**Large petrol buggy for club fleets**

**Who needs it and why**
- Radio-control car clubs run shared off-road cars for members and novices. They need a 1:6 petrol buggy that survives rough driving and is repaired at the trackside.
- We plan 2,000 a year, supplied without tyres.

**What it must do**
- Reach 40 km/h at the engine's peak power.
- Turn round within a 3.5 m circle.
- Stop from 40 km/h within 25 m on dry clay.
- Give each wheel at least 50 mm of travel.
- Take a hard landing of 200 N upward on any one wheel without lasting damage.
- Carry 600 ml of fuel, and run its radio for two hours on a charge.
- Go to idle and brake if the signal is lost. Go to idle if the radio's supply fails.

**Limits**
- On tyres, aerial aside: 750 mm long, 480 mm wide over the rims, 320 mm high.
- 10 kg dry, with tyres.
- 40 mm of ground clearance when standing on tyres.
- Class rule: one two-stroke engine of at most 26 cc.
- Grit, wet grass, fuel and oil; air up to 40 °C.

**Must fit**
- The clubs' tyres: 165 mm outside, for rims 120 mm across and 60 mm wide.
- Their spare wheels: an 18 mm square drive on an 8 mm axle.

**Service**
- The body comes off without tools.
- A broken suspension arm is changed with hand tools.

**Making**
- We mould plastics and turn small parts.
- We have no stamping press, and cars are assembled by hand on benches.

The designer's answer:

**What the track asks for**

I size for the 10 kg limit and 165 mm tyres (radius 82.5 mm).

- Speed: a 25.4 cc bought engine gives 1.56 N m at 11,000 rpm, its peak power, and at most 1.75 N m. 40 km/h needs 1,290 rpm at the wheels, so the reduction may be at most 8.5:1.
- Braking: 11.1² / (2 × 25) = 2.5 m/s², so 25 N at the ground and 2.0 N m at the axle.
- Landing: 200 N up at one wheel. At full bump the front arm's levers are 107 and 55 mm, so the damper carries 200 × 107 / 55 = 390 N.

**Getting the engine's power to the rear wheels**

The engine lies across the car, so spur gears alone reach the axle; lengthwise it would need a bevel pair as well. The tank sits ahead of it, near the middle of the 480 mm wheelbase, and the radio ahead of that.

| Choice | Loses | Chosen |
|---|---|---|
| Reduction | One stage, 18 to 138 teeth: radius 103 mm, more than the axle's 82.5 mm height | Two stages, 18:46 and 16:48, 7.67:1 |
| Tooth size | Module 2: the spur's tip radius is 48 mm, and the left drive shaft passes 47.5 mm from the layshaft | Module 1.5, tip radius 36 mm |
| Brake | On the axle: 2.0 N m needed | On the layshaft: 0.7 N m |
| Chassis | Flat 132 x 4 mm plate: sags 4.7 mm under 100 N in the middle of 480 mm | Same plate with 26 mm turned-up edges over 372 mm of it: about 0.2 mm |

Speed is 11,000 / 7.67 × π × 0.165 m = 744 m/min, or 45 km/h.

The first pinion is hardened steel, which carries heat out of the mesh. It is 13 mm wide against the spur's 12, so it wears no step into the nylon. Tooth stress in the spur is 116 N / (12 × 1.5 × 0.40) = 16 MPa. The spur is the wear part and comes off with four screws.

A bevel differential feeds two 7 mm dogbones. At peak torque each carries 1.75 × 7.67 / 2 = 6.7 N m, or 100 MPa in shear.

**Wheels that move 50 mm and still steer**

In front, double wishbones carry a knuckle on two ball joints. Behind, a wide lower arm, an upright and an adjustable camber link do the same work. Dampers end the travel both ways. The front arm swings 9° down and 23° up, which moves its 111 mm ball joint 62 mm. The rear gives 58 mm.

The toe adjuster is the hard-worked piece. It holds the rear half of the arm, and in the landing takes (266 × 40 − 190 × 18) / 48 = 150 N across its axis. At the arm's face that is 150 × 32 / 10.7 = 450 MPa in the M6 root. Free-cutting steel would bend, so it is 42CrMo4 at about 30 HRC, which yields at roughly 700 MPa.

The servo's 45° turns the steering crank 32 to 33°. The outer wheel then stands at about 21° and the inner at about 31°. Two posts stop the crank at 33.5°, before a track rod comes into line with its steering arm.

**What each control needs and gets**

- Steering: a V-shaped cam under a 190 N spring gives way at 190 × 7.8 mm × tan 48° = 1.6 N m. Through levers of 16 and 21 mm the servo then feels 1.2 N m, against 1.4 rated and 2.5 peak. As the cam climbs its 3 mm, the spring's force grows to 353 N and the servo feels 2.3 N m. Whether a blow on a wheel slips the cam before it strips the servo depends on the servo's gears; their strength must be asked of its maker, and the spring made softer if they bear less.
- Brake: 23 N on a 23 mm lever turns a blade that presses at 5.7 mm, so 92 N. Two discs have four faces: 92 × 4 × 0.25 × 19.5 mm = 1.8 N m, against 0.7 needed.
- One servo works throttle and brake. At full brake it holds about 23 × 14 × cos 40° + 8 × 20 × cos 40° = 0.37 N m, against 0.42 rated.
- If the current fails, a tension spring pulls the throttle closed. From wide open it has to turn the dead servo back, with 9 N × 20 mm × cos 40° = 0.14 N m. Below about 6,000 rpm the clutch lets go. Should the servo stick, the car would run away, so a voltage-sensing relay, which the radio's supply holds open, earths the magneto's coil when that supply fails or sinks below 4.5 V; the receiver works down to 4 V. The relay taps the supply at the throttle servo, so it also feels a break in the wires that feed that servo. It takes 0.05 A from the battery. Switching the radio off stops the engine too, and the clubs end each run that way, which proves the relay.

**Moulds where shapes repeat, bar where loads concentrate**

At 2,000 cars a year, moulds suit the many ribbed shapes. With no press, sheet is laser cut.

| Pieces | Material | Process and what it asks |
|---|---|---|
| Holders, towers, arms, knuckles, bulkheads, cage, trays | PA6-GF30 | Injection moulded; 1° draft, thin webs in ribs, side cores for cross holes |
| Rims; spur | PA6 | Injection moulded; split cheeks form the tyre's bed |
| Chassis plate, steering brace | Aluminium 5052-H32 | Laser cut and bent; 6 mm inside radius on the plate |
| Body | PC | Vacuum formed, openings routed |
| Tank | HDPE, 2 mm | Blow moulded about its neck |
| Pinion, layshaft gear, main gear | Steel C45 | Turned, hobbed, induction hardened; hubs below the tooth roots |
| Bevel gears | 42CrMo4 | Metal injection moulded, hardened |
| Axles, dogbones, hinge pins | 42CrMo4 | Turned |
| Damper barrels; rods; pistons and guides | Aluminium 6061; stainless 303; acetal | Turned; rods ground for the seal |
| Clutch housing | Aluminium A380 | Die-cast; register and bearing seats turned in one set-up |
| Brake pads; discs | Stainless 304; phenolic laminate | Laser cut |

The main bought parts are the engine, silencer, clutch shoes, bearings sealed on both sides, ball joints, servos, receiver, ignition relay and battery.

**Hoses and leads**

Two hoses join the tank and carburettor: feed and primer return. The throttle servo's and the supply's leads cross the tray on top, under two hooks, clear of the steering. The engine's magneto needs no supply; its stop button or the relay earths the coil. The relay sits on the tray between the servos, and its lead to the coil runs along the plate, under the battery and the tank's base.

**Building and mending it**

1. Build the dampers on the bench, and the differential and layshaft with brake as one unit. Screw that unit to the plate from below.
2. Add the rear corners, front axle, steering and tank.
3. Lower the engine through open slots in the gear plate and slide it 4 mm into its pilot. Then fit the pinion and the air filter.
4. Add guards and radio, and draw the relay's lead under the tank's base to the coil. Then add cage, wheels and body.

An arm comes off after its hinge pin, clips and a few screws. Four spring clips hold the body, whose sides are spread over the pegs and the exhaust outlet. Two more clips, on the cage's wing posts, come off first so that the body can pass.

**Check against the brief**

| Target | Verdict |
|---|---|
| 40 km/h | Met: 45 km/h at peak power |
| 3.5 m circle | Met: 2 × (480 / sin 21° + 62) = 2.8 m |
| Stop in 25 m | To be tested; the torque suffices, but only the rear tyres brake |
| 50 mm travel | Met: 62 front, 58 rear |
| 200 N landing | To be tested; toe adjuster 450 MPa, front damper stud about 52 MPa |
| 600 ml | Met: 166 x 88 x 50 mm inside, less rounded edges and hollows, about 680 ml |
| Two hours of radio | To be tested; 4.2 Ah allows 2.1 A on average, of which the relay takes 0.05 A |
| Signal lost | Met: the receiver's failsafe selects idle and brake |
| Radio supply lost | To be tested; the return spring must turn the dead servo back with 0.14 N m, and if the servo sticks, the relay must stop the engine |
| 750 x 480 x 320 mm | Met: 667 x 430 x 283 |
| 10 kg | To be weighed with the clubs' tyres; about 8 kg on bare rims, before the gear cover, leaves under 0.5 kg for each |
| 40 mm clearance | Met: 45 under the front ball-joint screws, 54 under the plate |
| 26 cc | Met: 25.4 cc |
| Grit, wet, fuel, 40 °C | To be tested |
| Clubs' tyres and wheels | Met: 120 x 60 mm rims, 18 mm square on 8 mm axles |
| Body off without tools | To be tested; six clips are pulled by hand, but the side must also spread over the outlet pipe, which stands 12 mm out through it |
| Arm changed with hand tools | Met, if spare front arms come with their ball joints pressed in |
| 2,000 a year, no stamping, bench assembly | No stamping: met, our sheet is laser cut. The bench hours for 2,000 cars have to be worked out |

What stays open before release:

- The spur gears are open, so grit wears the nylon one. I estimate its tooth flanks at 106 °C under unbroken full power in 40 °C air, a little over what PA6 bears for good. Driving in bursts lowers it, but I haven't shown that this is enough. With the body off, the running gears can also draw in a finger, so both pairs need a moulded cover, with slots that let air through but no finger. That need is missed so far. The cover's shape has to be worked out, as only 1.5 mm is free between the layshaft gear and the engine's flange. It still holds some heat in, so the flank temperature must be worked out again with it on; if it is still too high, the spur needs a plastic that bears more heat.
- At full droop the dogbone clears its inner cup by less than 0.2 mm. It can slide over 1 mm inward and then touches, so the cup needs a wider mouth or the bone a thinner neck.
- At full lock the steering arm passes close to the front damper's screw head. I must work out the gap with the mouldings' tolerances, and reshape the arm if they can meet.

The model below still lacks the gear cover. No car goes to a club until it is in.

design.py (build123d, millimetres) builds the pieces and their assembly, and ends with product, the parts list, where each made piece names the folder of its shop programs. Its other words: bodies: what moves as one, the first standing still; joins: how the copies of a body hold; joints: a tree, each at 0 in the pose drawn; stops: copies that meet at the end of a range; loops: pins that close a linkage; couples: gears, screws, belts and cables; followers: pushed along until they touch; rolls: how it runs on the floor; springs: their two ends; cables: drawn only; order: each copy with the way it comes from, and how far; show: about six seconds of the product at work; along: threaded on before the wire is fixed; yearly: how many are made in a year; spec: the ratings, loads, sizes and flows of such a product; drives: what moves each axis. Part 1 of 5:

FILE: design.py
"""1:6 petrol buggy on bare rims. The nose points to -y, the car's left is +x, the front axle lies at y = 0."""

from contextlib import contextmanager
from functools import cache
from math import acos, asin, atan2, cos, degrees, hypot, pi, radians, sin, sqrt, tan

from build123d import *


# Wheels
WHEELBASE, AXLE_Z = 480, 60
FRONT_WHEEL_X, REAR_WHEEL_X = 177, 185
RIM_R, RIM_HALF, SEAT_R, WELL_R, SPOKES, HUB_FLOOR = 60, 30, 53.5, 49.3, 5, 4
AXLE_D, HOUSING, HOUSING_D, SEAT_SHOULDER, SQUARE, DRIVER, HUB_NOSE, SET_AT, SET_D = 8, 28, 29, 18, 18, 15, 1.5, 7, 5  # 18 mm square wheel drive
BEARINGS = {"608": (8, 12.5, 22, 7), "6900": (10, 13.8, 22, 6), "6902": (15, 19.2, 28, 7)}  # bore, inner ring, outside, width

# Chassis plate
DECK, PLATE, PLATE_BEND = 36, 4, 6
KICK, KICK_DROP, NOSE_Y, NOSE_HALF, TAIL_Y = 6, 20, -60, 40, 534  # the nose is bent up; its top lies KICK_DROP under the axle
KICK_Y = (-KICK_DROP + (AXLE_Z - DECK) * cos(radians(KICK))) / sin(radians(KICK))
EDGE_BREAK = 0.3  # on its outline and windows, both sides; too small to draw
FLARE, FLANGE_X, FLANGE_FROM, FLANGE_LENGTH, FLANGE_HIGH, FLANGE_HOLE = 8, 66, 60, 372, 26, 20
GUARD_WALL, GUARD_LOW, GUARD_HIGH, GUARD_SCREWS, PEGS, PEG_Z, PEG_D = 3, 12, 38, (25, 135, 245, 355), (56, 327), 31, 6
PLATE_WINDOWS = [(21, 125, 14), (-21, 125, 14), (0, 165, 6), (18, 528, 4), (-18, 528, 4)]

# Moulded pieces and their screws
DRAFT, WEB, RIB, HOLDER, ARM, SEAT_TIGHT = 1, 3.6, 3, 10, 8, 0.08
SHUT_OFF, ROOT_R = 4, 1.2  # the lean of steel that shuts on steel; the radius between two walls
PILOT, CLEAR, SINK, PILOT_DEPTH = 3.4, 4.4, 8.6, 14  # for 4.2 mm tapping screws
FINE_PILOT, SMALL_PILOT, CLIP_HOLE, CLIP_WIRE = 3.2, 2.3, 1.8, 1.2  # for 3.9 and 2.9 mm tapping screws; body clips
SMALL_CLEAR, BOLT_HOLE, M5_HOLE = 3.2, 4.2, 5.5
PITCH = {3: 0.5, 4: 0.7, 5: 0.8, 6: 1, 12: 1, 18: 1}
PIN_D, PIN_HOLE, PIN_TUBE, PIN_SPAN, OUTER_SPAN, E_CLIP, END_PLAY = 5.95, 6.1, 12, 82, 62, 0.7, 0.2
BALL_D, BALL_HALF, SOCKET_D, SOCKET_HALF, END_REACH, END_GRIP = 10, 7, 13, 2.2, 33, 14  # bought ball joints

# Front axle, in the frame of the bent nose: (x, z) from the middle of the axle
LOWER_PIN, UPPER_PIN, KINGPIN_X, KINGPIN_HALF = (35, -11), (33, 31), 145, 26
ARM_FRONT, ARM_REAR, FRONT_FEET = -46, 16, 22
FRONT_DAMPER_TOP, FRONT_DAMPER_Y, FRONT_DAMPER_AT = (37, 66), -11, 62
STEERING_BALL = (-25, 50, -3)  # from the middle of the kingpin

# Steering
SAVER_Y, SAVER_FOOT, SAVER_CAM, SAVER_TOP, SAVER_NUT, SAVER_POST = 77, 6, 19, 32, 48, 54.5  # heights over the deck
TRACK_LEVER, INPUT_LEVER, LEVER, STEERING_HORN = (9, -39), 21, 6, 16
BRACE, BRACE_SCREWS = 2, (11, 44.5)
SAVER_LOCK, STOP_D, STOP_HIGH, STOP_ALONG = 33.5, 10, 18, 25  # two posts stop the crank before a track rod comes into line with its steering arm

# Rear axle: (x, z) in the car
REAR_PIN, OUTER_PIN, LINK_IN, LINK_OUT = (43, 46), (150, 36), (45, 108), (150, 97)
REAR_FRONT, REAR_BACK, REAR_FEET, UPRIGHT_HALF = -26, 36, 30, 17  # from the axle's line
REAR_DAMPER_TOP, REAR_DAMPER_Y, REAR_DAMPER_AT = (60, 155), 22, 77
TOE_Y, TOE_EYE, TOE_SOCKET, TOE_RANGE = 30, 21, 32, 2

# Dampers
EYE_D, EYE_WIDE, EYE_REACH, CAP_TOP, CAP_END, BARREL_TOP = 12, 10, 15, 9, 21, 13
BARREL_D, BORE_D, BARREL_FLOOR, ROD_D, PISTON, ROD_GRIP, ROD_STUD = 18, 14, 9, 4, 3, 8, 8
FRONT_BARREL, REAR_BARREL, RING, SEAT, SPRING_D, SPRING_WIRE = 51, 70, 5, 2, 24, 2
GLAND_D, GLAND, GUIDE_SEAT, GUIDE = 7.4, 2.6, 9, 4
BUSH_D, BUSH_BORE, BUSH_SPIGOT, BUSH_FLANGE, EYE_BORE, NUT_POCKET, BUMP_RUBBER = 7, 4.3, 8, 1, 7.2, 4, (ROD_D, 9, 3)
# As the car stands, its springs carry it (30 N at each front damper, 38 N at each rear one), and a quarter of the stroke is left for droop
SPRING_COILS, SPRING_PRELOAD, SAG = {"Front": 8, "Rear": 11}, {"Front": 16, "Rear": 28}, {"Front": 7, "Rear": 9}

# Drive
MODULE, PINION_TEETH, SPUR_TEETH, LAY_TEETH, MAIN_TEETH, SIDE_TEETH, SPIDER_TEETH = 1.5, 18, 46, 16, 48, 16, 10
CRANK_Y, CRANK_Z, LEAN = 387, 92, 8
LAY_Y = CRANK_Y + MODULE * (PINION_TEETH + SPUR_TEETH) / 2
DIFF_Z = CRANK_Z - sqrt((MODULE * (LAY_TEETH + MAIN_TEETH) / 2) ** 2 - (WHEELBASE - LAY_Y) ** 2)
BACKLASH, GEAR_X, GEAR_WIDE, MAIN_X, MAIN_WIDE, SHAFT_D = 0.2, 86, 12, 11.2, 10, 10
FLANGE_FACE, FLANGE_HALF, FLANGE_BOLT, FLANGE_THICK, BELL_D, BELL_HUB, NOSE_END = 20, 33, 26.5, 5, 54.5, 50, 82
DRIVER_FACE, SHOE_WIDE, SHOE_PIVOT, SHOE_SHIM, SHOE_PLAY = 28, 10, 18, 0.5, 0.7  # 54 mm clutch; a wave washer presses in the play
REGISTER_D, REGISTER = 61, 2  # the crankcase's spigot centres the clutch housing
BULKHEAD_X, BULKHEAD_FEET, GEAR_PLATE_X, GEAR_PLATE_FEET = 31, (-17, 27), 78, (-8, 38)
CASE_D, CASE_BORE, CASE_BACK, CASE_SCREWS, CROSS_D, BEVEL_BACK, SPIDER_BACK = 48, 35, 16, 41.5, 5, 11, 16.5
THRUST_WASHER, THRUST_PLAY, OUTPUT_BUSH, OUTPUT_SEAL = 1, 0.1, 10, 1.2
CUP_D, CUP_BORE, CUP_SLOT, DOG_BALL, DOG_D, INNER_CUP, OUTER_CUP, CUP_MOUTH = 17, 12.2, 3.6, 12, 7, 46, 129, 5
CARRIER_SCREWS, SPUR_PILOT = 34, 22
DISC_D, DISC, PAD, PAD_PLAY, PAD_GUIDES = 48, 2.5, 2, 0.05, (14, 28)
MOUNT_X, MOUNT_SPAN, MOUNT = (-28, 4), 44, (14, 60, 20)

# Air filter and silencer, on the leaning engine
FILTER_X, FILTER_Z, FILTER_FROM, FILTER_BASE, FOAM, FOAM_D = -2, 58, 93, 22, 54, 62
OUTLET, OUTLET_D, OUTLET_WALL, OUTLET_X, OUTLET_AIR = (300, 190), 16, 1, (56, 84), 5

# Radio tray and controls
TRAY_Z, TRAY, TRAY_LEGS = 88, 3, [(48, 80), (-48, 80), (63, 166), (-63, 166)]
STEERING_SERVO, STEERING_SHAFT_Y, STEERING_SEAT, STEERING_HOLES = (0, 135), 150, 97, (7, 34)  # quarter-scale servo
THROTTLE_SERVO, THROTTLE_SHAFT_Y, THROTTLE_SEAT, THROTTLE_HOLES = (52, 128), 138, 103, (5, 24)  # standard servo
THROTTLE_ARM, BRAKE_ARM, HORN_TOP, HORN_THICK, ROD_Z, WIRE_D = 20, 14, 125, 4, 129.5, 2
THROTTLE_SHAFT, THROTTLE_LEVER, BRAKE_LEVER, IDLE, WIDE_OPEN = (22, 446), 11, 23, 35, -40  # the carburettor's lever, in degrees from +x
STEERING_THROW, THROTTLE_THROW = 45, 40
ROD_OVER, RETURN_AT, RETURN_D, RETURN_WIRE = 7.5, (36, 508), 5, 0.6
BOX_AT, BOX_SIZE, AERIAL = (-46, 126), (36, 88, 40), (-49, 102)
BATTERY_Y, BATTERY, BATTERY_Z, STRAP_POST, SWITCH_AT, PLUG_AT, PLUG = 190, (117, 24, 45), 58, 67, (44, 166), (63, 167), (9, 16, 6)
BATTERY_PAD, PAD_SQUEEZE = (100, 16, 3), 1  # foam under the strap

# Tank
TANK_AT, TANK_SIZE, TANK_WALL, TANK_LEGS, STRAP_X = (-3, 268, 64), (170, 92, 54), 2, (50, 26), -11
NECK_AT, NECK_LEAN, NECK_D, NECK, GROMMET_AT, GROMMET_D = (-78, -26, 42), 20, 30, 25, (-61, 14), 14  # from TANK_AT

# Cage: (y, z) in the car
TUBE, THIN_TUBE, NODE, CORE_SLOT, RAIL_X = 10, 6, 11, 2.6, 45
HOOP_AT, HOOP_SLOPE, HOOP_X, HOOP_FOOT, HOOP_BOSS, HOOP_TOP = (231, 140), 51, 59, -28, 107, 135
RAIL_KNEE, RAIL_FOOT, CROSS_BARS, WING_POST = (472, 206), (506, 156), [(412, 209.3), (548, 242)], (547, 254)

# Body. Rows: y, half width at the foot, half width at the top, height at the top's edge, corner, crown, dip
SKIN, SKIRT_Z, NOSE_Z, TAIL_Z, RAKE = 1.5, 54, 88, 138, 2.5  # nose and tail lean in by RAKE
BONNET = [(-69, 55, 49, 123, 25, 3, 0), (-40, 57, 52, 134, 24, 4, 0), (0, 62, 57, 142, 19, 4, 0), (26, 65, 61, 145, 16, 4, 0), (58, 62, 57, 146, 9, 3, 0), (110, 66, 61, 149, 8, 3, 0), (200, 67, 62, 159, 8, 2, 0)]
TUB = [(26, 50, 44, 112, 12, 0, 0), (62, 75, 69, 128, 13, 0, 0), (100, 80.5, 75, 138, 15, 0, 0), (205, 95, 87, 146, 21, 0, 0), (300, 109, 98, 151, 23, 0, 0), (420, 127, 111, 153, 24, 0, 0), (445, 129, 106.5, 152, 22, 0, 0), (475, 125, 102, 151, 20, 0, 0), (525, 124, 100, 166, 26, 0, 0), (574, 124, 102, 169, 22, 0, 0)]
CABIN = [(138, 72, 70, 139, 5, 0, 0), (170, 78.3, 67.6, 160.5, 8, 0, 0), (277, 89, 57, 231.8, 8, 0, 0), (340, 95.3, 62.9, 233, 8, 2, 0), (410, 102.3, 69.8, 233.4, 9, 1, 0), (430, 100, 69, 227, 10, 0, 18), (528, 80, 61, 193, 8, 0, 17), (548, 56, 50, 152, 6, 0, 0)]
SCOOP = [(284, 51, 48, 228, 12, 0, 0), (299, 53, 45, 256, 12, 2, 0), (325, 52, 44, 257, 12, 3, 0), (362, 47, 40, 251, 11, 3, 0), (386, 41, 36, 242, 8, 2, 0), (396, 37, 35, 228, 6, 0, 0)]
LOUVRES, LOUVRE_HALF = [414 + 2.4 * k for k in range(5)], 28
WINDSCREEN = Plane((0, 170, 160.5), (1, 0, 0), (0, -71.3, 107))
SIDE_WINDOW = Plane((60, 284, 224), (0.1, 1, 0), (1, -0.1, 0.3))
WINDSCREEN_FRAME = [(-57, 5, 9), (57, 5, 9), (49, 114, 9), (-49, 114, 9)]
SIDE_FRAME = [(-72, -72, 7), (89, -66, 7), (115, -4, 7), (2, -3, 9), (-77, -54, 7)]
GRILLE, GRILLE_FRAME, GRILLE_PITCH, GRILLE_BAR, GLUE = 2.5, 5, 7.5, 1.7, 0.15
TAIL_OPENING = [(55, 427, 26), (55, 534, 8), (40, 537, 5), (37, 563, 22)]
BONNET_HOLES, BONNET_HOLE, PEG_HOLE, SCOOP_MOUTH, SCOOP_SLANT, FILLER = [AERIAL, (53, 156)], 6.5, 8, (42, 8.5), 45, (238, 121, 28)
SCOOP_FACE = Plane((0, 304, 234), (1, 0, 0), (0, -sin(radians(SCOOP_SLANT)), cos(radians(SCOOP_SLANT))))
FRONT_ARCH = [(-90, 30), (62, 30), (62, 78, 10), (36, 122, 22), (-24, 128.5, 22), (-50, NOSE_Z, 8), (-90, NOSE_Z)]
REAR_ARCH = [(450, 30), (600, 30), (600, TAIL_Z), (456, TAIL_Z, 14)]
STARTER_ARCH = [(450, 30), (600, 30), (600, TAIL_Z), (505, TAIL_Z, 20), (470, 147, 20), (412, 147, 7), (447, 112, 10)]

# Frames
X, Y, Z = Vector(1, 0, 0), Vector(0, 1, 0), Vector(0, 0, 1)
FRONT = Pos(0, 0, AXLE_Z) * Rot(-KICK, 0, 0)
ENGINE = Pos(0, CRANK_Y, CRANK_Z) * Rot(LEAN, 0, 0)
HOOP = Pos(0, *HOOP_AT) * Rot(HOOP_SLOPE, 0, 0)
SIDES = {1: "left", -1: "right"}
SUBTRACT = Mode.SUBTRACT


def point(frame, *at):
    return (frame * Pos(*at)).position


def heading(frame, way):
    return point(frame, way) - frame.position


def facing(at, way, across=None):
    """A place whose z axis points along way."""
    return Plane(origin=at, x_dir=across, z_dir=way).location


def flange_frame(side):
    """On the outside of a turned-up edge, at its front end and the plate's underside: x runs along it, y up, z outward."""
    out = Vector(side * cos(radians(FLARE)), -sin(radians(FLARE)), 0)
    return facing((side * FLANGE_X, FLANGE_FROM, DECK - PLATE), out, Z.cross(out))


def reach(a, b):
    return hypot(*(q - p for p, q in zip(a, b)))


def slope(a, b):
    return degrees(atan2(b[1] - a[1], b[0] - a[0]))


def swung(pin, tip, at):
    """The place on the line from pin to tip that lies at from the pin."""
    return tuple(p + (q - p) * at / reach(pin, tip) for p, q in zip(pin, tip))


LOWER_BALL, UPPER_BALL = (KINGPIN_X, -KINGPIN_HALF), (KINGPIN_X, KINGPIN_HALF)
FRONT_DAMPER_FOOT, REAR_DAMPER_FOOT = swung(LOWER_PIN, LOWER_BALL, FRONT_DAMPER_AT), swung(REAR_PIN, OUTER_PIN, REAR_DAMPER_AT)
FRONT_DAMPER, REAR_DAMPER = reach(FRONT_DAMPER_TOP, FRONT_DAMPER_FOOT), reach(REAR_DAMPER_TOP, REAR_DAMPER_FOOT)
FRONT_HOUSING_X, REAR_HOUSING_X = FRONT_WHEEL_X - DRIVER - HOUSING, REAR_WHEEL_X - DRIVER - HOUSING  # their inner ends
TRACK_IN = Vector(TRACK_LEVER[0], SAVER_Y + TRACK_LEVER[1], DECK + SAVER_CAM + BALL_HALF)
TRACK_OUT = point(FRONT, Vector(KINGPIN_X, 0, 0) + STEERING_BALL)
LINK_FRONT = Vector(INPUT_LEVER, SAVER_Y, DECK + SAVER_TOP + BALL_HALF)
LINK_BACK = Vector(STEERING_HORN, STEERING_SHAFT_Y, 66)
DOGBONE = reach((INNER_CUP, DIFF_Z), (OUTER_CUP, AXLE_Z))
CRANK_EDGE = (7, -3), (TRACK_LEVER[0] + 6, TRACK_LEVER[1] + 6)
STOP_AT = point(Pos(0, SAVER_Y) * Rot(0, 0, SAVER_LOCK) * Pos(*CRANK_EDGE[0]) * Rot(0, 0, slope(*CRANK_EDGE)), STOP_ALONG, STOP_D / 2)
STOP_POSTS = [(side * STOP_AT.X, STOP_AT.Y) for side in SIDES]
THROTTLE_FACE = ROD_Z - ROD_OVER
RETURN_SEAT = THROTTLE_FACE + 0.1


# Features


def rounded(corners, closed=True):
    """Lines through corners, given as (point, radius), with an arc at each that has a radius."""
    ends = []
    for k, (corner, radius) in enumerate(corners):
        a, b = ((corners[j % len(corners)][0] - corner).normalized() for j in (k - 1, k + 1)) if radius else (X, X)
        leg = radius / tan(radians(a.get_angle(b)) / 2) if radius else 0
        ends.append((corner + a * leg, -a, corner + b * leg))
    edges = []
    for k, (start, way, end) in enumerate(ends):
        if k or closed:
            edges.append(Edge.make_line(ends[k - 1][2], start))
        if corners[k][1]:
            edges.append(Edge.make_tangent_arc(start, way, end))
    return Wire(edges)


def outline(corners):
    """A face through corners (x, y) or (x, y, radius)."""
    if sum(a[0] * b[1] - a[1] * b[0] for a, b in zip(corners, [*corners[1:], corners[0]])) < 0:
        corners = corners[::-1]
    return Face(rounded([(Vector(*c[:2]), c[2] if len(c) > 2 else 0) for c in corners]))


def disc(x, y, d):
    return Face(Wire.make_circle(d / 2, Plane((x, y, 0))))


def mirrored(half):
    """The corners of a half outline, and those of its mirror image."""
    return [*half, *((-c[0], *c[1:]) for c in reversed(half) if c[0])]


def oblong(x0, y0, x1, y1, *radius):
    return outline([(x0, y0, *radius), (x1, y0, *radius), (x1, y1, *radius), (x0, y1, *radius)])


def hexagon_face(across):
    return outline([(across / sqrt(3) * cos(k * pi / 3), across / sqrt(3) * sin(k * pi / 3)) for k in range(6)])


def inset(face, by):
    return Face(face.outer_wire().offset_2d(-by))


def prism(face, start, end, plane=Plane.XY, taper=0, mode=Mode.ADD):
    """The face drawn from start to end along the plane's normal, narrowing by taper."""
    extrude(plane.offset(start) * face, abs(end - start), plane.z_dir * (1 if end > start else -1), taper=taper, mode=mode)


def slab(face, thick, plane=Plane.XY):
    """A plate about its parting line, drafted both ways."""
    for way in (1, -1):
        prism(face, 0, way * thick / 2, plane, DRAFT)


def ribbed(face, plane):
    """A holder's plate: a web inside a rim."""
    slab(face, HOLDER, plane)
    for way in (1, -1):
        prism(inset(face, RIB), way * HOLDER / 2, way * WEB / 2, plane, DRAFT, SUBTRACT)


def rod(a, b, d, end_d=None, mode=Mode.ADD):
    a, b = Vector(a), Vector(b)
    plane, length = Plane(a, z_dir=b - a), (b - a).length
    add(Solid.make_cone(d / 2, end_d / 2, length, plane) if end_d else Solid.make_cylinder(d / 2, length, plane), mode=mode)


def hole(a, b, d, end_d=None):
    rod(a, b, d, end_d, SUBTRACT)


def boss(at, way, d, *heights, mode=Mode.ADD):
    """A round that narrows with draft from at to each height."""
    for high in heights:
        rod(at, Vector(at) + way * high, d, d - 2 * abs(high) * tan(radians(DRAFT)), mode)


def pilot(mouth, end, d):
    """A cored hole, d across half way down, with draft."""
    taper = (Vector(end) - Vector(mouth)).length * tan(radians(0.6))
    hole(mouth, end, d + taper, d - taper)


def tapped(at, way, d, depth):
    """A blind thread, with the drilled hole under it."""
    at, core = Vector(at), d - PITCH[d]
    hole(at, at + way * depth, d)
    hole(at, at + way * (depth + 2 * PITCH[d]), core)


def press_seat(mouth, floor, d):
    """A moulded seat with a lead-in, for a ring of d that is pressed in."""
    mouth, floor = Vector(mouth), Vector(floor)
    hole(mouth, floor, d - SEAT_TIGHT)
    hole(mouth, mouth + (floor - mouth).normalized() * 0.5, d - SEAT_TIGHT + 1, d - SEAT_TIGHT)


def foot(at):
    """An upright boss for a screw that comes up through the chassis plate."""
    rod(at, Vector(at) + Z * (PILOT_DEPTH + 2), 8.6)
    pilot(at, Vector(at) + Z * PILOT_DEPTH, PILOT)


def groove(a, b, wide, start, end, plane=Plane.XY):
    """A round-ended slot that cores a bar out."""
    way = (Vector(*b) - Vector(*a)).normalized() * wide / 2
    out, a, b = Z.cross(way), Vector(*a), Vector(*b)
    rim = [Edge.make_line(a - out, b - out), Edge.make_three_point_arc(b - out, b + way, b + out), Edge.make_line(b + out, a + out), Edge.make_three_point_arc(a + out, a - way, a - out)]
    prism(Face(Wire(rim)), start, end, plane, DRAFT, SUBTRACT)


def turned(profile, mode=Mode.ADD, at=Location()):
    """The corners (radius, z) revolved about z."""
    add(at * Solid.revolve(Plane.XZ * outline(profile), 360, Axis.Z), mode=mode)


def bent(corners, radius, d):
    """Round stock along corners, with bends of this radius."""
    corners = [Vector(c) for c in corners]
    path = rounded([(c, radius * (0 < k < len(corners) - 1)) for k, c in enumerate(corners)], closed=False)
    add(Solid.sweep(Face(Wire.make_circle(d / 2, Plane(corners[0], z_dir=corners[1] - corners[0]))), path))


def other_hand(piece, plane=Plane.YZ):
    with BuildPart() as part:
        add(piece.mirror(plane))
    return part.part


def flank(teeth, backlash, depth=(1.25, 1)):
    """(radius, angle from the tooth's middle) along an involute flank, from root to tip."""
    pitch, involute = MODULE * teeth / 2, lambda a: tan(a) - a
    base, root, tip = pitch * cos(radians(20)), pitch - depth[0] * MODULE, pitch + depth[1] * MODULE
    half = (pi * MODULE / 2 - backlash) / (2 * pitch) + involute(radians(20))
    start = max(root, base)
    radii = [start + (tip - start) * (k / 4) ** 1.5 for k in range(5)]
    return [(root, half - involute(acos(base / start)))] * (root < base) + [(r, half - involute(acos(base / r))) for r in radii]


def toothed(teeth, side):
    """A gear's outline from one flank; a tooth stands on +x."""
    at, edges = lambda r, a: Vector(r * cos(a), r * sin(a)), []
    for k in range(teeth):
        middle, step = 2 * pi * k / teeth, 2 * pi / teeth
        up, down = [at(r, middle - a) for r, a in side], [at(r, middle + a) for r, a in side]
        for points in (up, down):
            edges += [Edge.make_line(*points[:2])] * (len(points) > 5) + [Edge.make_spline(points[-5:])]
        edges += [Edge.make_three_point_arc(up[-1], at(side[-1][0], middle), down[-1]), Edge.make_three_point_arc(down[0], at(side[0][0], middle + step / 2), at(side[0][0], middle + step - side[0][1]))]
    face = Face(Wire(edges))
    return face if face.normal_at().Z > 0 else -face


def spur_face(teeth):
    return toothed(teeth, flank(teeth, BACKLASH))


# Body


def shell_row(rows, y, nose, tail, blend):
    """The row at y: straight between the given rows, blended at each, and rounded at the ends by (length, width, height)."""
    def straight(y):
        a, b = next(((a, b) for a, b in zip(rows, rows[1:]) if y <= b[0]), rows[-2:])
        return [p + (q - p) * (y - a[0]) / (b[0] - a[0]) for p, q in zip(a, b)]
    row = [sum(v) / 15 for v in zip(*(straight(y + blend * k / 7) for k in range(-7, 8)))]
    for end, gone in ((nose, y - rows[0][0]), (tail, rows[-1][0] - y)):
        if end:
            narrow, low = (1 - sqrt(max(0, 1 - max(0, 1 - gone / length) ** 2)) for length in (end[0], end[2]))
            row[1:5] = row[1] - end[1] * narrow, row[2] - end[1] * narrow, row[3] - end[2] * low, row[4] * (1 - 0.6 * narrow ** 2)
    return row


def shell_section(row, floor):
    y, base, top, edge, corner, crown, dip = row
    flat, lean = top - corner, (Vector(base, y, floor) - Vector(top, y, edge)).normalized()
    height = lambda u: edge + crown * (1 - (u * flat / top) ** 2) - dip * (1 - u ** 4) ** 2
    roof = [Vector(u * flat, y, height(u)) for u in (k / 6 for k in range(-6, 7))]
    side = Vector(top, y, edge) + lean * corner
    half = [Edge.make_line((base, y, floor), side), Edge.make_bezier(side, (top, y, edge), roof[-1])]
    return Wire([Edge.make_line((-base, y, floor), (base, y, floor)), *half, Edge.make_spline(roof[::-1], parameters=list(range(13))), *(e.mirror(Plane.YZ) for e in half[::-1])])


def shell_loft(rows, wall, floor, nose=None, tail=None, blend=8, count=36):
    """One swelling of the body, or with wall the room inside it."""
    first, last = rows[0][0], rows[-1][0]
    def row(y):
        outer = shell_row(rows, y, nose, tail, blend)
        if not wall:
            return outer
        near = [(shell_row(rows, y + wall * sin(a), nose, tail, blend), wall * cos(a)) for a in (radians(k) for k in range(-90, 91, 15))]
        base, top, edge, middle = (min(value(r) - less for r, less in near) for value in (lambda r: r[1], lambda r: r[2], lambda r: r[3], lambda r: r[3] + r[5] - r[6]))
        lean = (outer[1] - outer[2]) / (outer[3] - floor)
        thicker = wall * (hypot(1, lean) - 1)
        sink = (outer[3] + outer[5] - outer[6] - middle) - (outer[3] - edge)
        return [y, base - thicker, top - thicker + lean * (outer[3] - edge), edge, max(outer[4] - wall, 2), outer[5], outer[6] + sink]
    ys = [first + wall + (last - first - 2 * wall) * (1 - cos(pi * k / 300)) / 2 for k in range(301)]
    fine, run = [row(y) for y in ys], [0]
    for a, b in zip(fine, fine[1:]):
        run.append(run[-1] + hypot(b[0] - a[0], 2 * (b[2] - a[2]), 2 * (b[3] - a[3]), 2 * (b[6] - a[6])))
    picked = [min(range(301), key=lambda i: abs(run[i] - run[-1] * k / count)) for k in range(count + 1)]
    rake = lambda y: RAKE * sum(way * max(0, 1 - gone / end[0]) for end, gone, way in ((nose, y - first, -1), (tail, last - y, 1)) if end)
    return Solid.make_loft([shell_section(fine[i], floor).rotate(Axis((0, fine[i][0], rows[0 if nose else -1][3] - 24), X), rake(fine[i][0])) for i in picked])


@cache
def body_form(wall):
    """Bonnet, tub, cabin and scoop as one solid: the outside, or with wall the forming tool."""
    tub = shell_loft(TUB, wall, 40, tail=(134, 88, 22), blend=14, count=40)
    bonnet = shell_loft(BONNET, wall, 38, nose=(30, 32, 26), blend=16, count=32)
    cabin = shell_loft(CABIN, wall, 125, blend=6, count=56)
    scoop = shell_loft(SCOOP, wall, 212, blend=5, count=26)
    rows = [shell_row(CABIN, y + 0.9, None, None, 6) for y in LOUVRES]
    bead = Solid.make_cylinder(2.4 - wall, 2 * (LOUVRE_HALF - wall), Plane((wall - LOUVRE_HALF, 0, 0), -Z, X))
    bead = bead.fillet(2 - wall, bead.edges().filter_by(GeomType.CIRCLE))
    louvres = [Pos(0, y, r[3] + r[5] - r[6] - 0.8) * bead for y, r in zip(LOUVRES, rows)]
    with BuildPart() as part:
        add([tub, bonnet, cabin, scoop, *louvres], clean=False)
    return part.part


def window(plane, frame, axes, radius):
    """The opening behind a grille, seen along the third axis."""
    return [(*(tuple(plane.from_local_coords(c))[k] for k in axes), radius) for c in inner_corners(frame, GRILLE_FRAME - 1)]


def openings():
    """What the router takes out: from above (x, y), from the sides (y, z) and on the scoop's face."""
    wide, high = SCOOP_MOUTH
    y, z, r = FILLER
    return {
        "windscreen": outline(window(WINDSCREEN, WINDSCREEN_FRAME, (0, 1), 7)),
        "engine bay": outline(mirrored(TAIL_OPENING)),
        "side window": outline(window(SIDE_WINDOW, SIDE_FRAME, (1, 2), 5)),
        "front arch": outline(FRONT_ARCH),
        "rear arch": outline(REAR_ARCH),
        "starter arch": outline(STARTER_ARCH),
        "filler": outline([(y - r, 151, 7), (y - r, z - r, r - 1), (y + r, z - r, r - 1), (y + r, 151, 7)]),
        "scoop": oblong(-wide, -high, wide, high, 6.5),
    }


BODY_PEGS = [tuple(point(flange_frame(1), along, PEG_Z, 6))[1:] for along in PEGS]


def inner_corners(frame, by):
    """The corners of a convex frame, moved inward."""
    corners = [Vector(*c[:2]) for c in frame]
    inward = [Z.cross(b - a).normalized() for a, b in zip(corners, [*corners[1:], corners[0]])]
    return [c + (inward[k - 1] + inward[k]) * by / (1 + inward[k - 1].dot(inward[k])) for k, c in enumerate(corners)]


def make_body():
    cut = openings()
    both = [cut["front arch"], cut["side window"], *(disc(*at, PEG_HOLE) for at in BODY_PEGS)]
    cutters = [Solid.extrude(plane * face, plane.z_dir * 200) for faces, plane in (
        ([cut["windscreen"], cut["engine bay"], *(disc(*at, BONNET_HOLE) for at in BONNET_HOLES)], Plane.XY.offset(TAIL_Z - 2)),
        ([*both, cut["rear arch"]], Plane.YZ),
        ([*both, cut["starter arch"], cut["filler"]], Plane.YZ.offset(-200)),
        ([cut["scoop"]], SCOOP_FACE)) for face in faces]
    with BuildPart() as part:
        add(body_form(0).cut(body_form(SKIN)).cut(Solid.extrude(oblong(-200, -100, 200, 600), Z * SKIRT_Z), *cutters), clean=False)
    return part.part


def clipped(cell, field):
    """The part of the polygon cell that lies in the convex polygon field."""
    for a, b in zip(field, [*field[1:], field[0]]):
        side, kept = lambda p: (b - a).cross(p - a).Z, []
        for p, q in zip(cell, [*cell[1:], *cell[:1]]):
            kept += [p] * (side(p) >= 0) + ([p + (q - p) * side(p) / (side(p) - side(q))] if side(p) * side(q) < 0 else [])
        cell = kept
    return [p for p, q in zip(cell, [*cell[1:], *cell[:1]]) if (q - p).length > 0.3]


def grille(frame, opening=None):
    """A frame round a lattice; opening is the middle of a ring for the exhaust pipe."""
    field, half = inner_corners(frame, GRILLE_FRAME), (GRILLE_PITCH - GRILLE_BAR) / 2
    middles = [outline(frame).bounding_box().center() + Vector(i + 0.5, j) * GRILLE_PITCH for i in range(-13, 13) for j in range(-7, 8)]
    cells = [clipped([m + Vector(*c) * half for c in ((-1, -1), (1, -1), (1, 1), (-1, 1))], field) for m in middles if not opening or (m - opening).length > OUTLET_D / 2 + OUTLET_AIR + 5]
    meshes = [Wire.make_polygon(cell) for cell in cells if len(cell) > 2 and Face(Wire.make_polygon(cell)).area > 9]
    if opening:
        meshes.append(disc(opening.X, opening.Y, OUTLET_D + 2 * OUTLET_AIR).outer_wire())
    with BuildPart() as part:
        add(Solid.extrude(Face(outline(frame).outer_wire(), meshes), Z * GRILLE), clean=False)
    return part.part


def make_windscreen_grille():
    return grille(WINDSCREEN_FRAME)


def make_left_grille():
    through = SIDE_WINDOW.to_local_coords(SIDE_WINDOW.intersect(Axis((0, *OUTLET), X)))
    return grille(SIDE_FRAME, Vector(through.X, through.Y))


def make_right_grille():
    return other_hand(grille(SIDE_FRAME))


# Wheels

RIM_SIDE = [(WELL_R, 2.5, 3), (SEAT_R, 7.5, 3), (SEAT_R, 18, 0.8), (RIM_R, 18.3, 1), (RIM_R, 29, 1), (57.4, 29, 0.8), (57.1, 20.8), (54.1, 20.8), (53.8, RIM_HALF, 0.6), (51.6, RIM_HALF, 0.6), (50.8, 9, 4), (46.6, 4, 4)]
RIM_PARTING = 1


def make_rim():
    """The axis is z, outward; the hub's floor starts at z = 0."""
    with BuildPart() as part:
        turned([*RIM_SIDE, (46.4, RIM_PARTING), *((c[0], -c[1], *c[2:]) for c in reversed(RIM_SIDE))])
        spoke = outline([(5, -10), (47.6, -6.5), (47.6, 6.5), (5, 10)])
        for k in range(SPOKES):
            turn = Rot(0, 0, 360 * k / SPOKES)
            prism(turn * spoke, RIM_PARTING, HUB_FLOOR, taper=8)
            prism(turn * spoke, RIM_PARTING, -5, taper=DRAFT)
            prism(turn * outline([(10, -7), (45, -4.4), (45, 4.4), (10, 7)]), -5, RIM_PARTING, taper=DRAFT, mode=SUBTRACT)
        boss((0, 0, RIM_PARTING), Z, 29, 9)
        prism(oblong(*[v * (SQUARE / 2 + RIB) for v in (-1, -1, 1, 1)], 3), RIM_PARTING, -9, taper=DRAFT)
        hole((0, 0, 10), (0, 0, HUB_FLOOR), 22, 21)
        prism(oblong(*[v * (SQUARE / 2 + 0.15) for v in (-1, -1, 1, 1)]), -9, 0, taper=0.5, mode=SUBTRACT)
        hole((0, 0, -1), (0, 0, 6), AXLE_D + 0.1)
    return part.part


AXLE_SEAT, AXLE_THREAD = HOUSING + DRIVER + HUB_FLOOR - 1, 11
AXLE_SHANK = [(AXLE_D / 2, 0), (AXLE_D / 2, AXLE_SEAT - 0.4), (AXLE_D / 2 - 0.4, AXLE_SEAT), (3, AXLE_SEAT), (3, AXLE_SEAT + AXLE_THREAD - 0.7), (2.3, AXLE_SEAT + AXLE_THREAD), (0, AXLE_SEAT + AXLE_THREAD)]
AXLE_FLAT = (3.4, HOUSING + SET_AT - 4, HOUSING + SET_AT + 4)  # from the axis, from, to
CUP_DEPTH = 14
AXLE_CUP = REAR_HOUSING_X - OUTER_CUP + CUP_MOUTH


def cup(length):
    """The outside and the hollow of a drive cup that ends at a bearing, z = 0."""
    outside = [(CUP_D / 2 - 0.5, -length), (CUP_D / 2, 0.5 - length), (CUP_D / 2, -1), (6, -1), (6, 0)]
    hollow = [(0, CUP_DEPTH - length), (CUP_BORE / 2, CUP_DEPTH - length), (CUP_BORE / 2, 1.2 - length), (CUP_BORE / 2 + 1.2, -length)]
    return outside, hollow


def flat(at, start, end, turn=0):
    """A flat on a shaft along z, which looks toward +x."""
    prism(Rot(0, 0, turn) * oblong(at, -15, 15, 15), start, end, mode=SUBTRACT)


def set_flats(at, start, end):
    """For two opposite set screws, which go in with thread lock."""
    for turn in (0, 180):
        flat(at, start, end, turn)


def cup_slots(length):
    prism(oblong(-15, -CUP_SLOT / 2, 15, CUP_SLOT / 2), -length, CUP_DEPTH - length - 2, mode=SUBTRACT)


FRONT_AXLE = [(0, -2.5), (5.5, -2.5), (6, -2), (6, 0), *AXLE_SHANK]
REAR_AXLE = [*cup(AXLE_CUP)[1], *cup(AXLE_CUP)[0], *AXLE_SHANK]


def make_front_axle():
    with BuildPart() as part:
        turned(FRONT_AXLE)
        set_flats(*AXLE_FLAT)
    return part.part


def make_rear_axle():
    with BuildPart() as part:
        turned(REAR_AXLE)
        set_flats(*AXLE_FLAT)
        cup_slots(AXLE_CUP)
    return part.part


def sleeve(bore, outside, length):
    with BuildPart() as part:
        turned([(bore / 2, 0), (outside / 2, 0), (outside / 2, length), (bore / 2, length)])
    return part.part


SPACER = (AXLE_D + 0.2, 12, HOUSING - 2 * BEARINGS["608"][3])


def make_bearing_spacer():
    return sleeve(*SPACER)


def square_hub(bore, nose_d, nose, length, set_at):
    """Square bar with a round nose at z = 0 and two set screws on x."""
    with BuildPart() as part:
        prism(oblong(-SQUARE / 2, -SQUARE / 2, SQUARE / 2, SQUARE / 2, 1), nose, length)
        rod((0, 0, 0), (0, 0, nose), nose_d)
        hole((0, 0, 0), (0, 0, length), bore)
        hole((-SQUARE, 0, set_at), (SQUARE, 0, set_at), SET_D)
    return part.part


WHEEL_DRIVER = (AXLE_D + 0.05, 12, HUB_NOSE, DRIVER, SET_AT)


def make_wheel_driver():
    return square_hub(*WHEEL_DRIVER)


# Chassis

BEND_OUT = PLATE + PLATE_BEND
ON_FLANGE = lambda along, inward=BEND_OUT: tuple(point(flange_frame(1), along, 0, -inward))[:2]
KICK_AXIS = Vector(0, KICK_Y + PLATE_BEND * tan(radians(KICK / 2)), DECK + PLATE_BEND)
NOSE_END_Y = point(FRONT.inverse(), KICK_AXIS).Y
NOSE_OUTLINE = [(NOSE_HALF, NOSE_Y, 4), (NOSE_HALF, 18), (NOSE_HALF + 6, NOSE_END_Y - 4), (NOSE_HALF + 6, NOSE_END_Y)]
PLATE_HALF = [(NOSE_HALF + 6, KICK_AXIS.Y), (NOSE_HALF + 6, KICK_AXIS.Y + 4), ON_FLANGE(0, BEND_OUT + 4), ON_FLANGE(0), ON_FLANGE(FLANGE_LENGTH), ON_FLANGE(FLANGE_LENGTH, BEND_OUT + 4), (NOSE_HALF + 6, 449, 4), (NOSE_HALF, 470), (NOSE_HALF, TAIL_Y, 4)]
HOLDER_Y = (ARM_FRONT - END_PLAY - HOLDER / 2, ARM_REAR + END_PLAY + HOLDER / 2)
REAR_HOLDER_Y = (WHEELBASE + REAR_FRONT - END_PLAY - HOLDER / 2, WHEELBASE + REAR_BACK + END_PLAY + HOLDER / 2)
NOSE_SCREWS = [(s * FRONT_FEET, y) for y in HOLDER_Y for s in SIDES]
TANK_FEET = [(TANK_AT[0] + i * TANK_LEGS[0], TANK_AT[1] + j * TANK_LEGS[1]) for i in SIDES for j in SIDES]
POST_X, POST_AT = HOOP_X - NODE, point(HOOP, 0, HOOP_FOOT, 0)
DECK_SCREWS = {
    "rear holder": [(s * REAR_FEET, REAR_HOLDER_Y[0]) for s in SIDES],
    "rear tower": [(s * REAR_FEET, REAR_HOLDER_Y[1]) for s in SIDES],
    "bulkheads": [(s * BULKHEAD_X, WHEELBASE + y) for s in SIDES for y in BULKHEAD_FEET],
    "gear plate": [(GEAR_PLATE_X, CRANK_Y + y) for y in GEAR_PLATE_FEET],
    "tank base": TANK_FEET,
    "tray": TRAY_LEGS,
    "cage posts": [(s * POST_X, POST_AT.Y) for s in SIDES],
}
MOUNT_SCREWS = [(x, CRANK_Y + s * MOUNT_SPAN / 2) for x in MOUNT_X for s in SIDES]
DECK_HOLES = [*((*at, CLEAR, SINK) for group in DECK_SCREWS.values() for at in group), *((*at, M5_HOLE, 11.2) for at in MOUNT_SCREWS), *((*at, CLEAR, 9) for at in ((0, SAVER_Y), *STOP_POSTS))]  # x, y, hole, countersink


def countersunk(at, way, d, sink):
    hole(at, at + way * PLATE, d)
    hole(at, at + way * (sink - d) / 2, sink, d)


def make_chassis_plate():
    """In the car's frame."""
    bend = Plane((0, KICK_AXIS.Y, DECK - PLATE), X, Y)
    with BuildPart() as part:
        prism(outline(mirrored(PLATE_HALF)), DECK - PLATE, DECK)
        revolve(bend * oblong(-NOSE_HALF - 6, -PLATE, NOSE_HALF + 6, 0), Axis(KICK_AXIS, -X), KICK)
        prism(outline(mirrored(NOSE_OUTLINE)), -KICK_DROP - PLATE, -KICK_DROP, Plane(FRONT))
        section = outline([(-BEND_OUT, 0), (0, 0, BEND_OUT - 0.001), (0, FLANGE_HIGH), (-PLATE, FLANGE_HIGH), (-PLATE, PLATE, PLATE_BEND - 0.001), (-BEND_OUT, PLATE)])
        edge = flange_frame(1)
        flange = Solid.extrude(Plane(edge.position, heading(edge, Z), heading(edge, -X)) * section, heading(edge, X) * FLANGE_LENGTH)
        add([flange, flange.mirror(Plane.YZ)])
        for side in SIDES:
            for along in GUARD_SCREWS:
                hole(*(point(flange_frame(side), side * along, FLANGE_HOLE, z) for z in (0, -PLATE)), PILOT)
        extrude([Plane.XY.offset(DECK) * disc(*window) for window in PLATE_WINDOWS], PLATE, -Z, mode=SUBTRACT)
        for x, y, d, sink in DECK_HOLES:
            countersunk(Vector(x, y, DECK - PLATE), Z, d, sink)
        for x, y in NOSE_SCREWS:
            countersunk(point(FRONT, x, y, -KICK_DROP - PLATE), heading(FRONT, Z), CLEAR, SINK)
    return part.part


PEG_LENGTH, PEG_CLIP, GUARD_RIBS = 15, 11, (15, 26, 35)


def make_left_guard():
    """In the flange's frame."""
    with BuildPart() as part:
        prism(oblong(0, GUARD_LOW, FLANGE_LENGTH, GUARD_HIGH, 2), 0, GUARD_WALL, taper=3)
        prism(oblong(2, GUARD_HIGH - 2.6, FLANGE_LENGTH - 2, GUARD_HIGH), 0, -3.5, taper=3)
        for along in PEGS:
            boss((along, PEG_Z, GUARD_WALL), Z, PEG_D, PEG_LENGTH - GUARD_WALL)
            hole((along - 5, PEG_Z, PEG_CLIP), (along + 5, PEG_Z, PEG_CLIP), CLIP_HOLE)
        for along in GUARD_SCREWS:
            countersunk(Vector(along, FLANGE_HOLE, GUARD_WALL), -Z, CLEAR, SINK)
        for y in GUARD_RIBS:
            prism(oblong(0, y - 0.8, FLANGE_LENGTH, y + 0.8), 0, GUARD_WALL + 0.6, taper=3)
    return part.part


def make_right_guard():
    return other_hand(make_left_guard())

# Front axle. The holders lie in XZ, about their middle; the arms along x from their pin.


def pin_eyes(*places):
    for x, z in places:
        for side in SIDES:
            boss((side * x, 0, z), Y, PIN_TUBE + 1.5, HOLDER / 2, -HOLDER / 2)
            hole((side * x, -HOLDER, z), (side * x, HOLDER, z), PIN_HOLE)


TOP_HOLES, TOP_HOLE_DEPTH, HOLDER_TOP, TOWER_TOP = 16, 6, 35, 68


def top_holes(top):
    """Two spare screw holes in a holder's upper edge."""
    for side in SIDES:
        rod((side * TOP_HOLES, 0, top - 1), (side * TOP_HOLES, 0, top - TOP_HOLE_DEPTH - 1.5), 6.5)
        pilot((side * TOP_HOLES, 0, top + 0.1), (side * TOP_HOLES, 0, top - TOP_HOLE_DEPTH), SMALL_PILOT)


def make_front_holder():
    with BuildPart() as part:
        ribbed(outline(mirrored([(37, -KICK_DROP), (43, -8, 6), (38, 12, 10), (41, 32, 6), (37, 39, 4), (25, 39, 4), (21, HOLDER_TOP)])), Plane.XZ)
        top_holes(HOLDER_TOP)
        slab(oblong(-38, 4, 38, 7), HOLDER, Plane.XZ)
        prism(oblong(-16, 16, 16, 27, 5), -HOLDER, HOLDER, Plane.XZ, mode=SUBTRACT)
        for side in SIDES:
            foot((side * FRONT_FEET, 0, -KICK_DROP))
        pin_eyes(LOWER_PIN, UPPER_PIN)
    return part.part


def stud(x, z, length, d, depth):
    """A boss that reaches forward from a tower, cored from behind, for a pivot screw."""
    boss((x, 0, z), Y, 12.5, HOLDER / 2, -length)
    pilot((x, -length, z), (x, depth - length, z), d)
    hole((x, HOLDER / 2, z), (x, depth - length + 2, z), 6, 5.4)


def damper_stud(x, z, length):
    """The same for a damper's top eye: the pivot bush stands in its end, and a lock nut lies in a pocket behind."""
    seat, nut_seat = Vector(x, BUSH_SPIGOT - length, z), HOLDER / 2 - NUT_POCKET
    boss((x, 0, z), Y, 13, HOLDER / 2, -length)
    hole((x, -length, z), seat, BUSH_D + 0.3, BUSH_D + 0.15)
    hole(seat, (x, 0, z), BOLT_HOLE + 0.02 * (length - BUSH_SPIGOT), BOLT_HOLE)
    hole((x, 0, z), (x, nut_seat, z), BOLT_HOLE)
    prism(Pos(x, z) * hexagon_face(7.25), -HOLDER / 2, -nut_seat, Plane.XZ, DRAFT, SUBTRACT)


def make_front_tower():
    with BuildPart() as part:
        ribbed(outline(mirrored([(37, -KICK_DROP), (43, -8, 6), (38, 12, 10), (41, 34, 8), (35, 50, 8), (45, 64, 6), (41, 73, 5), (30, 73, 5), (24, TOWER_TOP)])), Plane.XZ)
        top_holes(TOWER_TOP)
        slab(oblong(-33, 51, 33, 54), HOLDER, Plane.XZ)
        prism(oblong(-22, 4, 22, 22, 5), -HOLDER, HOLDER, Plane.XZ, mode=SUBTRACT)
        for side in SIDES:
            foot((side * FRONT_FEET, 0, -KICK_DROP))
            damper_stud(side * FRONT_DAMPER_TOP[0], FRONT_DAMPER_TOP[1], HOLDER_Y[1] - FRONT_DAMPER_Y - EYE_WIDE / 2 - END_PLAY)
            at = Vector(side * BRACE_SCREWS[0], 0, BRACE_SCREWS[1])
            boss(at, Y, 9, HOLDER / 2, -HOLDER / 2)
            hole(at - Y * HOLDER, at + Y * HOLDER, PILOT)
        pin_eyes(LOWER_PIN, UPPER_PIN)
    return part.part


def channel(corners):
    """The hollow in an arm's underside."""
    prism(outline([(*c, 1) for c in corners]), -ARM / 2, ARM / 2 - RIB, taper=DRAFT, mode=SUBTRACT)


def wishbone(corners, window, length, hollows, lip, slots):
    """The plate of a front arm, with its pin tube and the seat of its ball joint; lip: the side of the knuckle. Each slot has a wall in the hollow."""
    slab(outline(corners), ARM)
    for way in (1, -1):
        prism(outline(window), way * ARM / 2, 0, taper=DRAFT, mode=SUBTRACT)
    rod((0, ARM_FRONT, 0), (0, ARM_REAR, 0), PIN_TUBE)
    boss((length, 0, 0), Z, 19, ARM / 2, -ARM / 2)
    for hollow in hollows:
        channel(hollow)
    for slot in slots:
        prism(inset(slot, -2), ARM / 2 - RIB, -ARM / 2, taper=DRAFT)
        for way in (1, -1):
            prism(slot, way * ARM / 2, 0, taper=DRAFT, mode=SUBTRACT)
    hole((0, ARM_FRONT, 0), (0, ARM_REAR, 0), PIN_HOLE)
    press_seat((length, 0, -lip * ARM / 2), (length, 0, lip * SOCKET_HALF), SOCKET_D)
    hole((length, 0, lip * SOCKET_HALF), (length, 0, lip * ARM / 2), SOCKET_D - 2.4, SOCKET_D - 1)


DAMPER_FOOT_SCREW, FRONT_FOOT_SCREW, FRONT_PIVOT_HEAD = 38, 45, ARM_REAR - 1.5  # in front the head lies close to the arm, out of the steering arm's way at full lock


def damper_pivot(x, y, head, screw=DAMPER_FOOT_SCREW):
    """A boss on the arm's rear edge, and the holes for the screw through the damper's foot."""
    rod((x, y + EYE_WIDE / 2 + 1, 0), (x, head, 0), 8.6)
    hole((x, y, 0), (x, head, 0), CLEAR)
    hole((x, y, 0), (x, head - screw - 1, 0), PILOT)


def slot_for_damper(x, y):
    return [(x - 8, y - EYE_WIDE / 2 - END_PLAY), (x + 7.5, y - EYE_WIDE / 2 - END_PLAY, 1), (x + 7.5, y + EYE_WIDE / 2 + END_PLAY, 1), (x - 8, y + EYE_WIDE / 2 + END_PLAY)]


def make_left_lower_wishbone():
    length = reach(LOWER_PIN, LOWER_BALL)
    corners = [(0, -45), (57, -42, 10), (93, -12, 12), (length, -8), (length, 8), (94, 9), (70, 14, 10), (0, 15)]
    window = [(7.5, -20, 2), (20, -34, 2), (50, -32, 3), (55.5, -23, 3), *slot_for_damper(FRONT_DAMPER_AT, FRONT_DAMPER_Y), (54, 4, 2), (7.5, 5, 2)]
    front = [(7, -42), (55, -39.5), (58, -37), (58, -28), (55.5, -28), (51.5, -34), (19, -36.5), (7, -23.5)]
    outer = [(66, -30.5), (82, -17.5), (84, -8), (94, -8.5), (102, -7), (102, 6), (70, 11.5), (66.5, 11.5), (66.5, -3.5), (72, -3.5), (72, -18.5), (66, -18.5)]
    with BuildPart() as part:
        wishbone(corners, window, length, [front, outer, [(7, 7.5), (57.5, 6), (57.5, 12), (7, 12.5)]], 1, [disc(84, -9, 6), disc(18, -39.5, 2.5)])
        damper_pivot(FRONT_DAMPER_AT, FRONT_DAMPER_Y, FRONT_PIVOT_HEAD, FRONT_FOOT_SCREW)
    return part.part


def make_left_upper_wishbone():
    length = reach(UPPER_PIN, UPPER_BALL)
    corners = [(0, -44), (59, -36, 12), (96, -11, 12), (length, -8), (length, 8), (97, 9), (29, 21.5, 8), (16, 15), (0, 15)]
    window = [(7.5, -33, 2), (54, -27, 6), (63, -19, 3), (63, 6, 3), (29, 12.5, 6), (17, 6), (7.5, 6, 2)]
    hollow = [(7, -40.5), (58, -34), (95, -9), (103, -7), (103, 6), (29, 19), (16.5, 12.5), (7, 12.5), (7, 8), (16.5, 8), (29, 14.7), (65, 8), (65, -20), (55, -29), (7, -35.5)]
    with BuildPart() as part:
        wishbone(corners, window, length, [hollow], -1, [oblong(68.5, -4.5, 87, -0.5, 1.9)])
        prism(outline([(66, 6, 1.5), (92, 2, 1.5), (92, -6, 1.5), (66, -19, 1.5)]), ARM / 2, ARM / 2 - 1, taper=20, mode=SUBTRACT)
    return part.part


def make_right_lower_wishbone():
    return other_hand(make_left_lower_wishbone())


def make_right_upper_wishbone():
    return other_hand(make_left_upper_wishbone())


def bearing_seats(start):
    """Two 608 seats in a housing along x; the axle holds both bearings against their shoulders."""
    _, _, outside, wide = BEARINGS["608"]
    press_seat((start, 0, 0), (start + wide, 0, 0), outside)
    press_seat((start + HOUSING, 0, 0), (start + HOUSING - wide, 0, 0), outside)
    pilot((start + HOUSING, 0, 0), (start, 0, 0), SEAT_SHOULDER)


ARM_DROP = STEERING_BALL[2] - BALL_HALF - LEVER / 2
KNUCKLE_PARTING = [(-40, 0), (20, 0), (38, ARM_DROP), (90, ARM_DROP)]  # (y, z) along the steering arm
KNUCKLE_PEG = (-8, 17.3, 0), (-28, 17.3, 0), 4.6, 3.8


def make_left_knuckle():
    """About the middle of the kingpin."""
    x, y, _ = STEERING_BALL
    start, end = FRONT_HOUSING_X - KINGPIN_X, KINGPIN_HALF - BALL_HALF
    with BuildPart() as arm:
        prism(outline([(-9, 11), (1, 11), (x + 10, y + 1, 6), (x - 2, y + 10, 6), (x - 9, y - 1, 6)]), -30, 10)
        prism(outline([*((u, v + LEVER / 2) for u, v in KNUCKLE_PARTING), *((u, v - LEVER / 2) for u, v in KNUCKLE_PARTING[::-1])]), -60, 20, Plane.YZ, mode=Mode.INTERSECT)
    with BuildPart() as part:
        rod((start, 0, 0), (start + HOUSING, 0, 0), HOUSING_D)
        boss((0, 0, 0), Z, 10.5, end, -end)
        prism(oblong(start + 2, -2, start + HOUSING - 2, 2), -end + 2.5, end - 2.5)
        add(arm.part)
        rod(*KNUCKLE_PEG)
        bearing_seats(start)
        for way in (1, -1):
            pilot((0, 0, way * end), (0, 0, way * (SEAT_SHOULDER / 2 - 1)), FINE_PILOT)
        hole((x, y, -30), (x, y, 0), BOLT_HOLE)
    return part.part


def make_right_knuckle():
    return other_hand(make_left_knuckle())


def hinge_pin(span):
    """The half profile of a pin whose E-clips stand just outside span."""
    r, at = PIN_D / 2, span / 2 + END_PLAY + 0.05
    end = [(r, at), (2.5, at), (2.5, at + E_CLIP + 0.1), (r, at + E_CLIP + 0.1), (r, at + 2.1), (r - 0.4, at + 2.5), (0, at + 2.5)]
    return [*((x, -z) for x, z in end[::-1]), *end]


def make_hinge_pin():
    with BuildPart() as part:
        turned(hinge_pin(PIN_SPAN))
    return part.part


def make_outer_pin():
    with BuildPart() as part:
        turned(hinge_pin(OUTER_SPAN))
    return part.part


def threaded_rod(d, length):
    """The profile of a rod with a thread at each end, about its middle."""
    lead = 0.7 * PITCH[d]
    return [(0, -length / 2), (d / 2 - lead, -length / 2), (d / 2, lead - length / 2), (d / 2, length / 2 - lead), (d / 2 - lead, length / 2), (0, length / 2)]


def link_rod(length, hexagon=0):
    with BuildPart() as part:
        turned(threaded_rod(6, length))
        if hexagon:
            with BuildSketch():
                RegularPolygon(HEXAGON / 2, 6, major_radius=False)
            extrude(amount=hexagon / 2, both=True)
    return part.part


HEXAGON, ROD_SHORT = 8, 2 * (END_REACH - END_GRIP + 2)
TRACK_ROD, SERVO_LINK = round((TRACK_OUT - TRACK_IN).length - ROD_SHORT), round((LINK_BACK - LINK_FRONT).length - ROD_SHORT)
# The nylon ends grip a rod's threads. Camber rod and toe adjuster are turnbuckles: the thread on -z is left-handed, and a turn gives 2 mm
CAMBER_ROD, CAMBER_HEX, TOE_ROD, TOE_HEX = round(reach(LINK_IN, LINK_OUT) - ROD_SHORT), 16, 35, 4


def make_track_rod():
    return link_rod(TRACK_ROD)


def make_servo_link():
    return link_rod(SERVO_LINK)


def make_camber_rod():
    return link_rod(CAMBER_ROD, CAMBER_HEX)


def make_toe_adjuster():
    return link_rod(TOE_ROD, TOE_HEX)


# Servo saver, along z from the deck

SAVER_HUB, SAVER_BORE, CAM_RISE, CAM_HALF = 19, 12.2, 3, 4.5
SAVER_SPRING = (2.5, 17.7, 2, SAVER_NUT - SAVER_TOP, 19.5)  # wire, outside, coils, fitted and free length: 190 N
SAVER_POST_PROFILE = [(0, 0), (6, 0), (6, 3.9), (4, 3.9), (4, SAVER_POST - 0.4), (3.6, SAVER_POST), (0, SAVER_POST)]
SAVER_SLEEVE = [(4.05, 4), (9, 4), (9, SAVER_FOOT), (6, SAVER_FOOT), (6, SAVER_POST - 0.9), (5.3, SAVER_POST - 0.2), (4.05, SAVER_POST - 0.2)]
STOP_PROFILE = [(0, 0), (STOP_D / 2, 0), (STOP_D / 2, STOP_HIGH - 0.5), (STOP_D / 2 - 0.5, STOP_HIGH), (0, STOP_HIGH)]
POST_THREAD = 9


def make_saver_post():
    with BuildPart() as part:
        turned(SAVER_POST_PROFILE)
        tapped((0, 0, 0), Z, 4, POST_THREAD)
        tapped((0, 0, SAVER_POST), -Z, 4, POST_THREAD)
    return part.part


def make_saver_sleeve():
    with BuildPart() as part:
        turned(SAVER_SLEEVE)
    return part.part


def make_stop_post():
    with BuildPart() as part:
        turned(STOP_PROFILE)
        tapped((0, 0, 0), Z, 4, POST_THREAD)
    return part.part


def above_cam():
    """All that lies over the V on which the saver's halves meet."""
    return outline([(-60, SAVER_CAM), (-CAM_HALF, SAVER_CAM), (0, SAVER_CAM + CAM_RISE), (CAM_HALF, SAVER_CAM), (60, SAVER_CAM), (60, 60), (-60, 60)])


def saver_bore(parting):
    for way in (1, -1):
        hole((0, 0, parting), (0, 0, parting + 15 * way), SAVER_BORE, SAVER_BORE + 0.3)


def make_saver_crank():
    x, y = TRACK_LEVER
    with BuildPart() as part:
        boss((0, 0, SAVER_CAM - LEVER / 2), Z, SAVER_HUB, CAM_RISE + LEVER, SAVER_FOOT - SAVER_CAM + LEVER / 2)
        slab(outline(mirrored([(x + 7, y - 6, 5), (*CRANK_EDGE[1], 6), CRANK_EDGE[0]])), LEVER, Plane.XY.offset(SAVER_CAM - LEVER / 2))
        prism(above_cam(), -30, 30, Plane.YZ, mode=SUBTRACT)
        for way in (1, -1):
            prism(outline(mirrored([(7, y + 7, 1.5), (4, -11, 1.5)])), SAVER_CAM - LEVER / 2 + way * LEVER / 2, SAVER_CAM - LEVER / 2 + way * 1.5, taper=DRAFT, mode=SUBTRACT)
            hole((way * x, y, 0), (way * x, y, SAVER_TOP), BOLT_HOLE)
        saver_bore(SAVER_CAM - LEVER / 2)
    return part.part


def make_saver_arm():
    with BuildPart() as part:
        boss((0, 0, SAVER_TOP - LEVER / 2), Z, SAVER_HUB, LEVER / 2, SAVER_CAM - SAVER_TOP)
        slab(outline([(3, -8), (INPUT_LEVER + 6, -5, 4.5), (INPUT_LEVER + 6, 5, 4.5), (3, 8)]), LEVER, Plane.XY.offset(SAVER_TOP - LEVER / 2))
        prism(above_cam(), -30, 30, Plane.YZ, mode=Mode.INTERSECT)
        hole((INPUT_LEVER, 0, 0), (INPUT_LEVER, 0, SAVER_TOP), BOLT_HOLE)
        saver_bore(SAVER_TOP - LEVER / 2)
    return part.part


def coil_spring(wire, outside, coils, fitted, free):
    return sleeve(outside - 2 * wire, outside, fitted)


def make_saver_spring():
    return coil_spring(*SAVER_SPRING)


BRACE_Z, BRACE_BEND, BRACE_ANGLE, BRACE_HALF = DECK + SAVER_POST, 2, 90 + KICK, 19
TOWER_BACK = Plane(FRONT * facing((0, HOLDER_Y[1] + HOLDER / 2, 0), -Y, X))  # x across, y up the tower
BRACE_AXIS = Vector(0, (TOWER_BACK.offset(-BRACE - BRACE_BEND).intersect(Axis((0, 0, BRACE_Z + BRACE + BRACE_BEND), Y))).Y, BRACE_Z + BRACE + BRACE_BEND)
BRACE_FLAT = [(BRACE_HALF, BRACE_AXIS.Y), (BRACE_HALF, BRACE_AXIS.Y + 4), (5, SAVER_Y + 7, 5)]
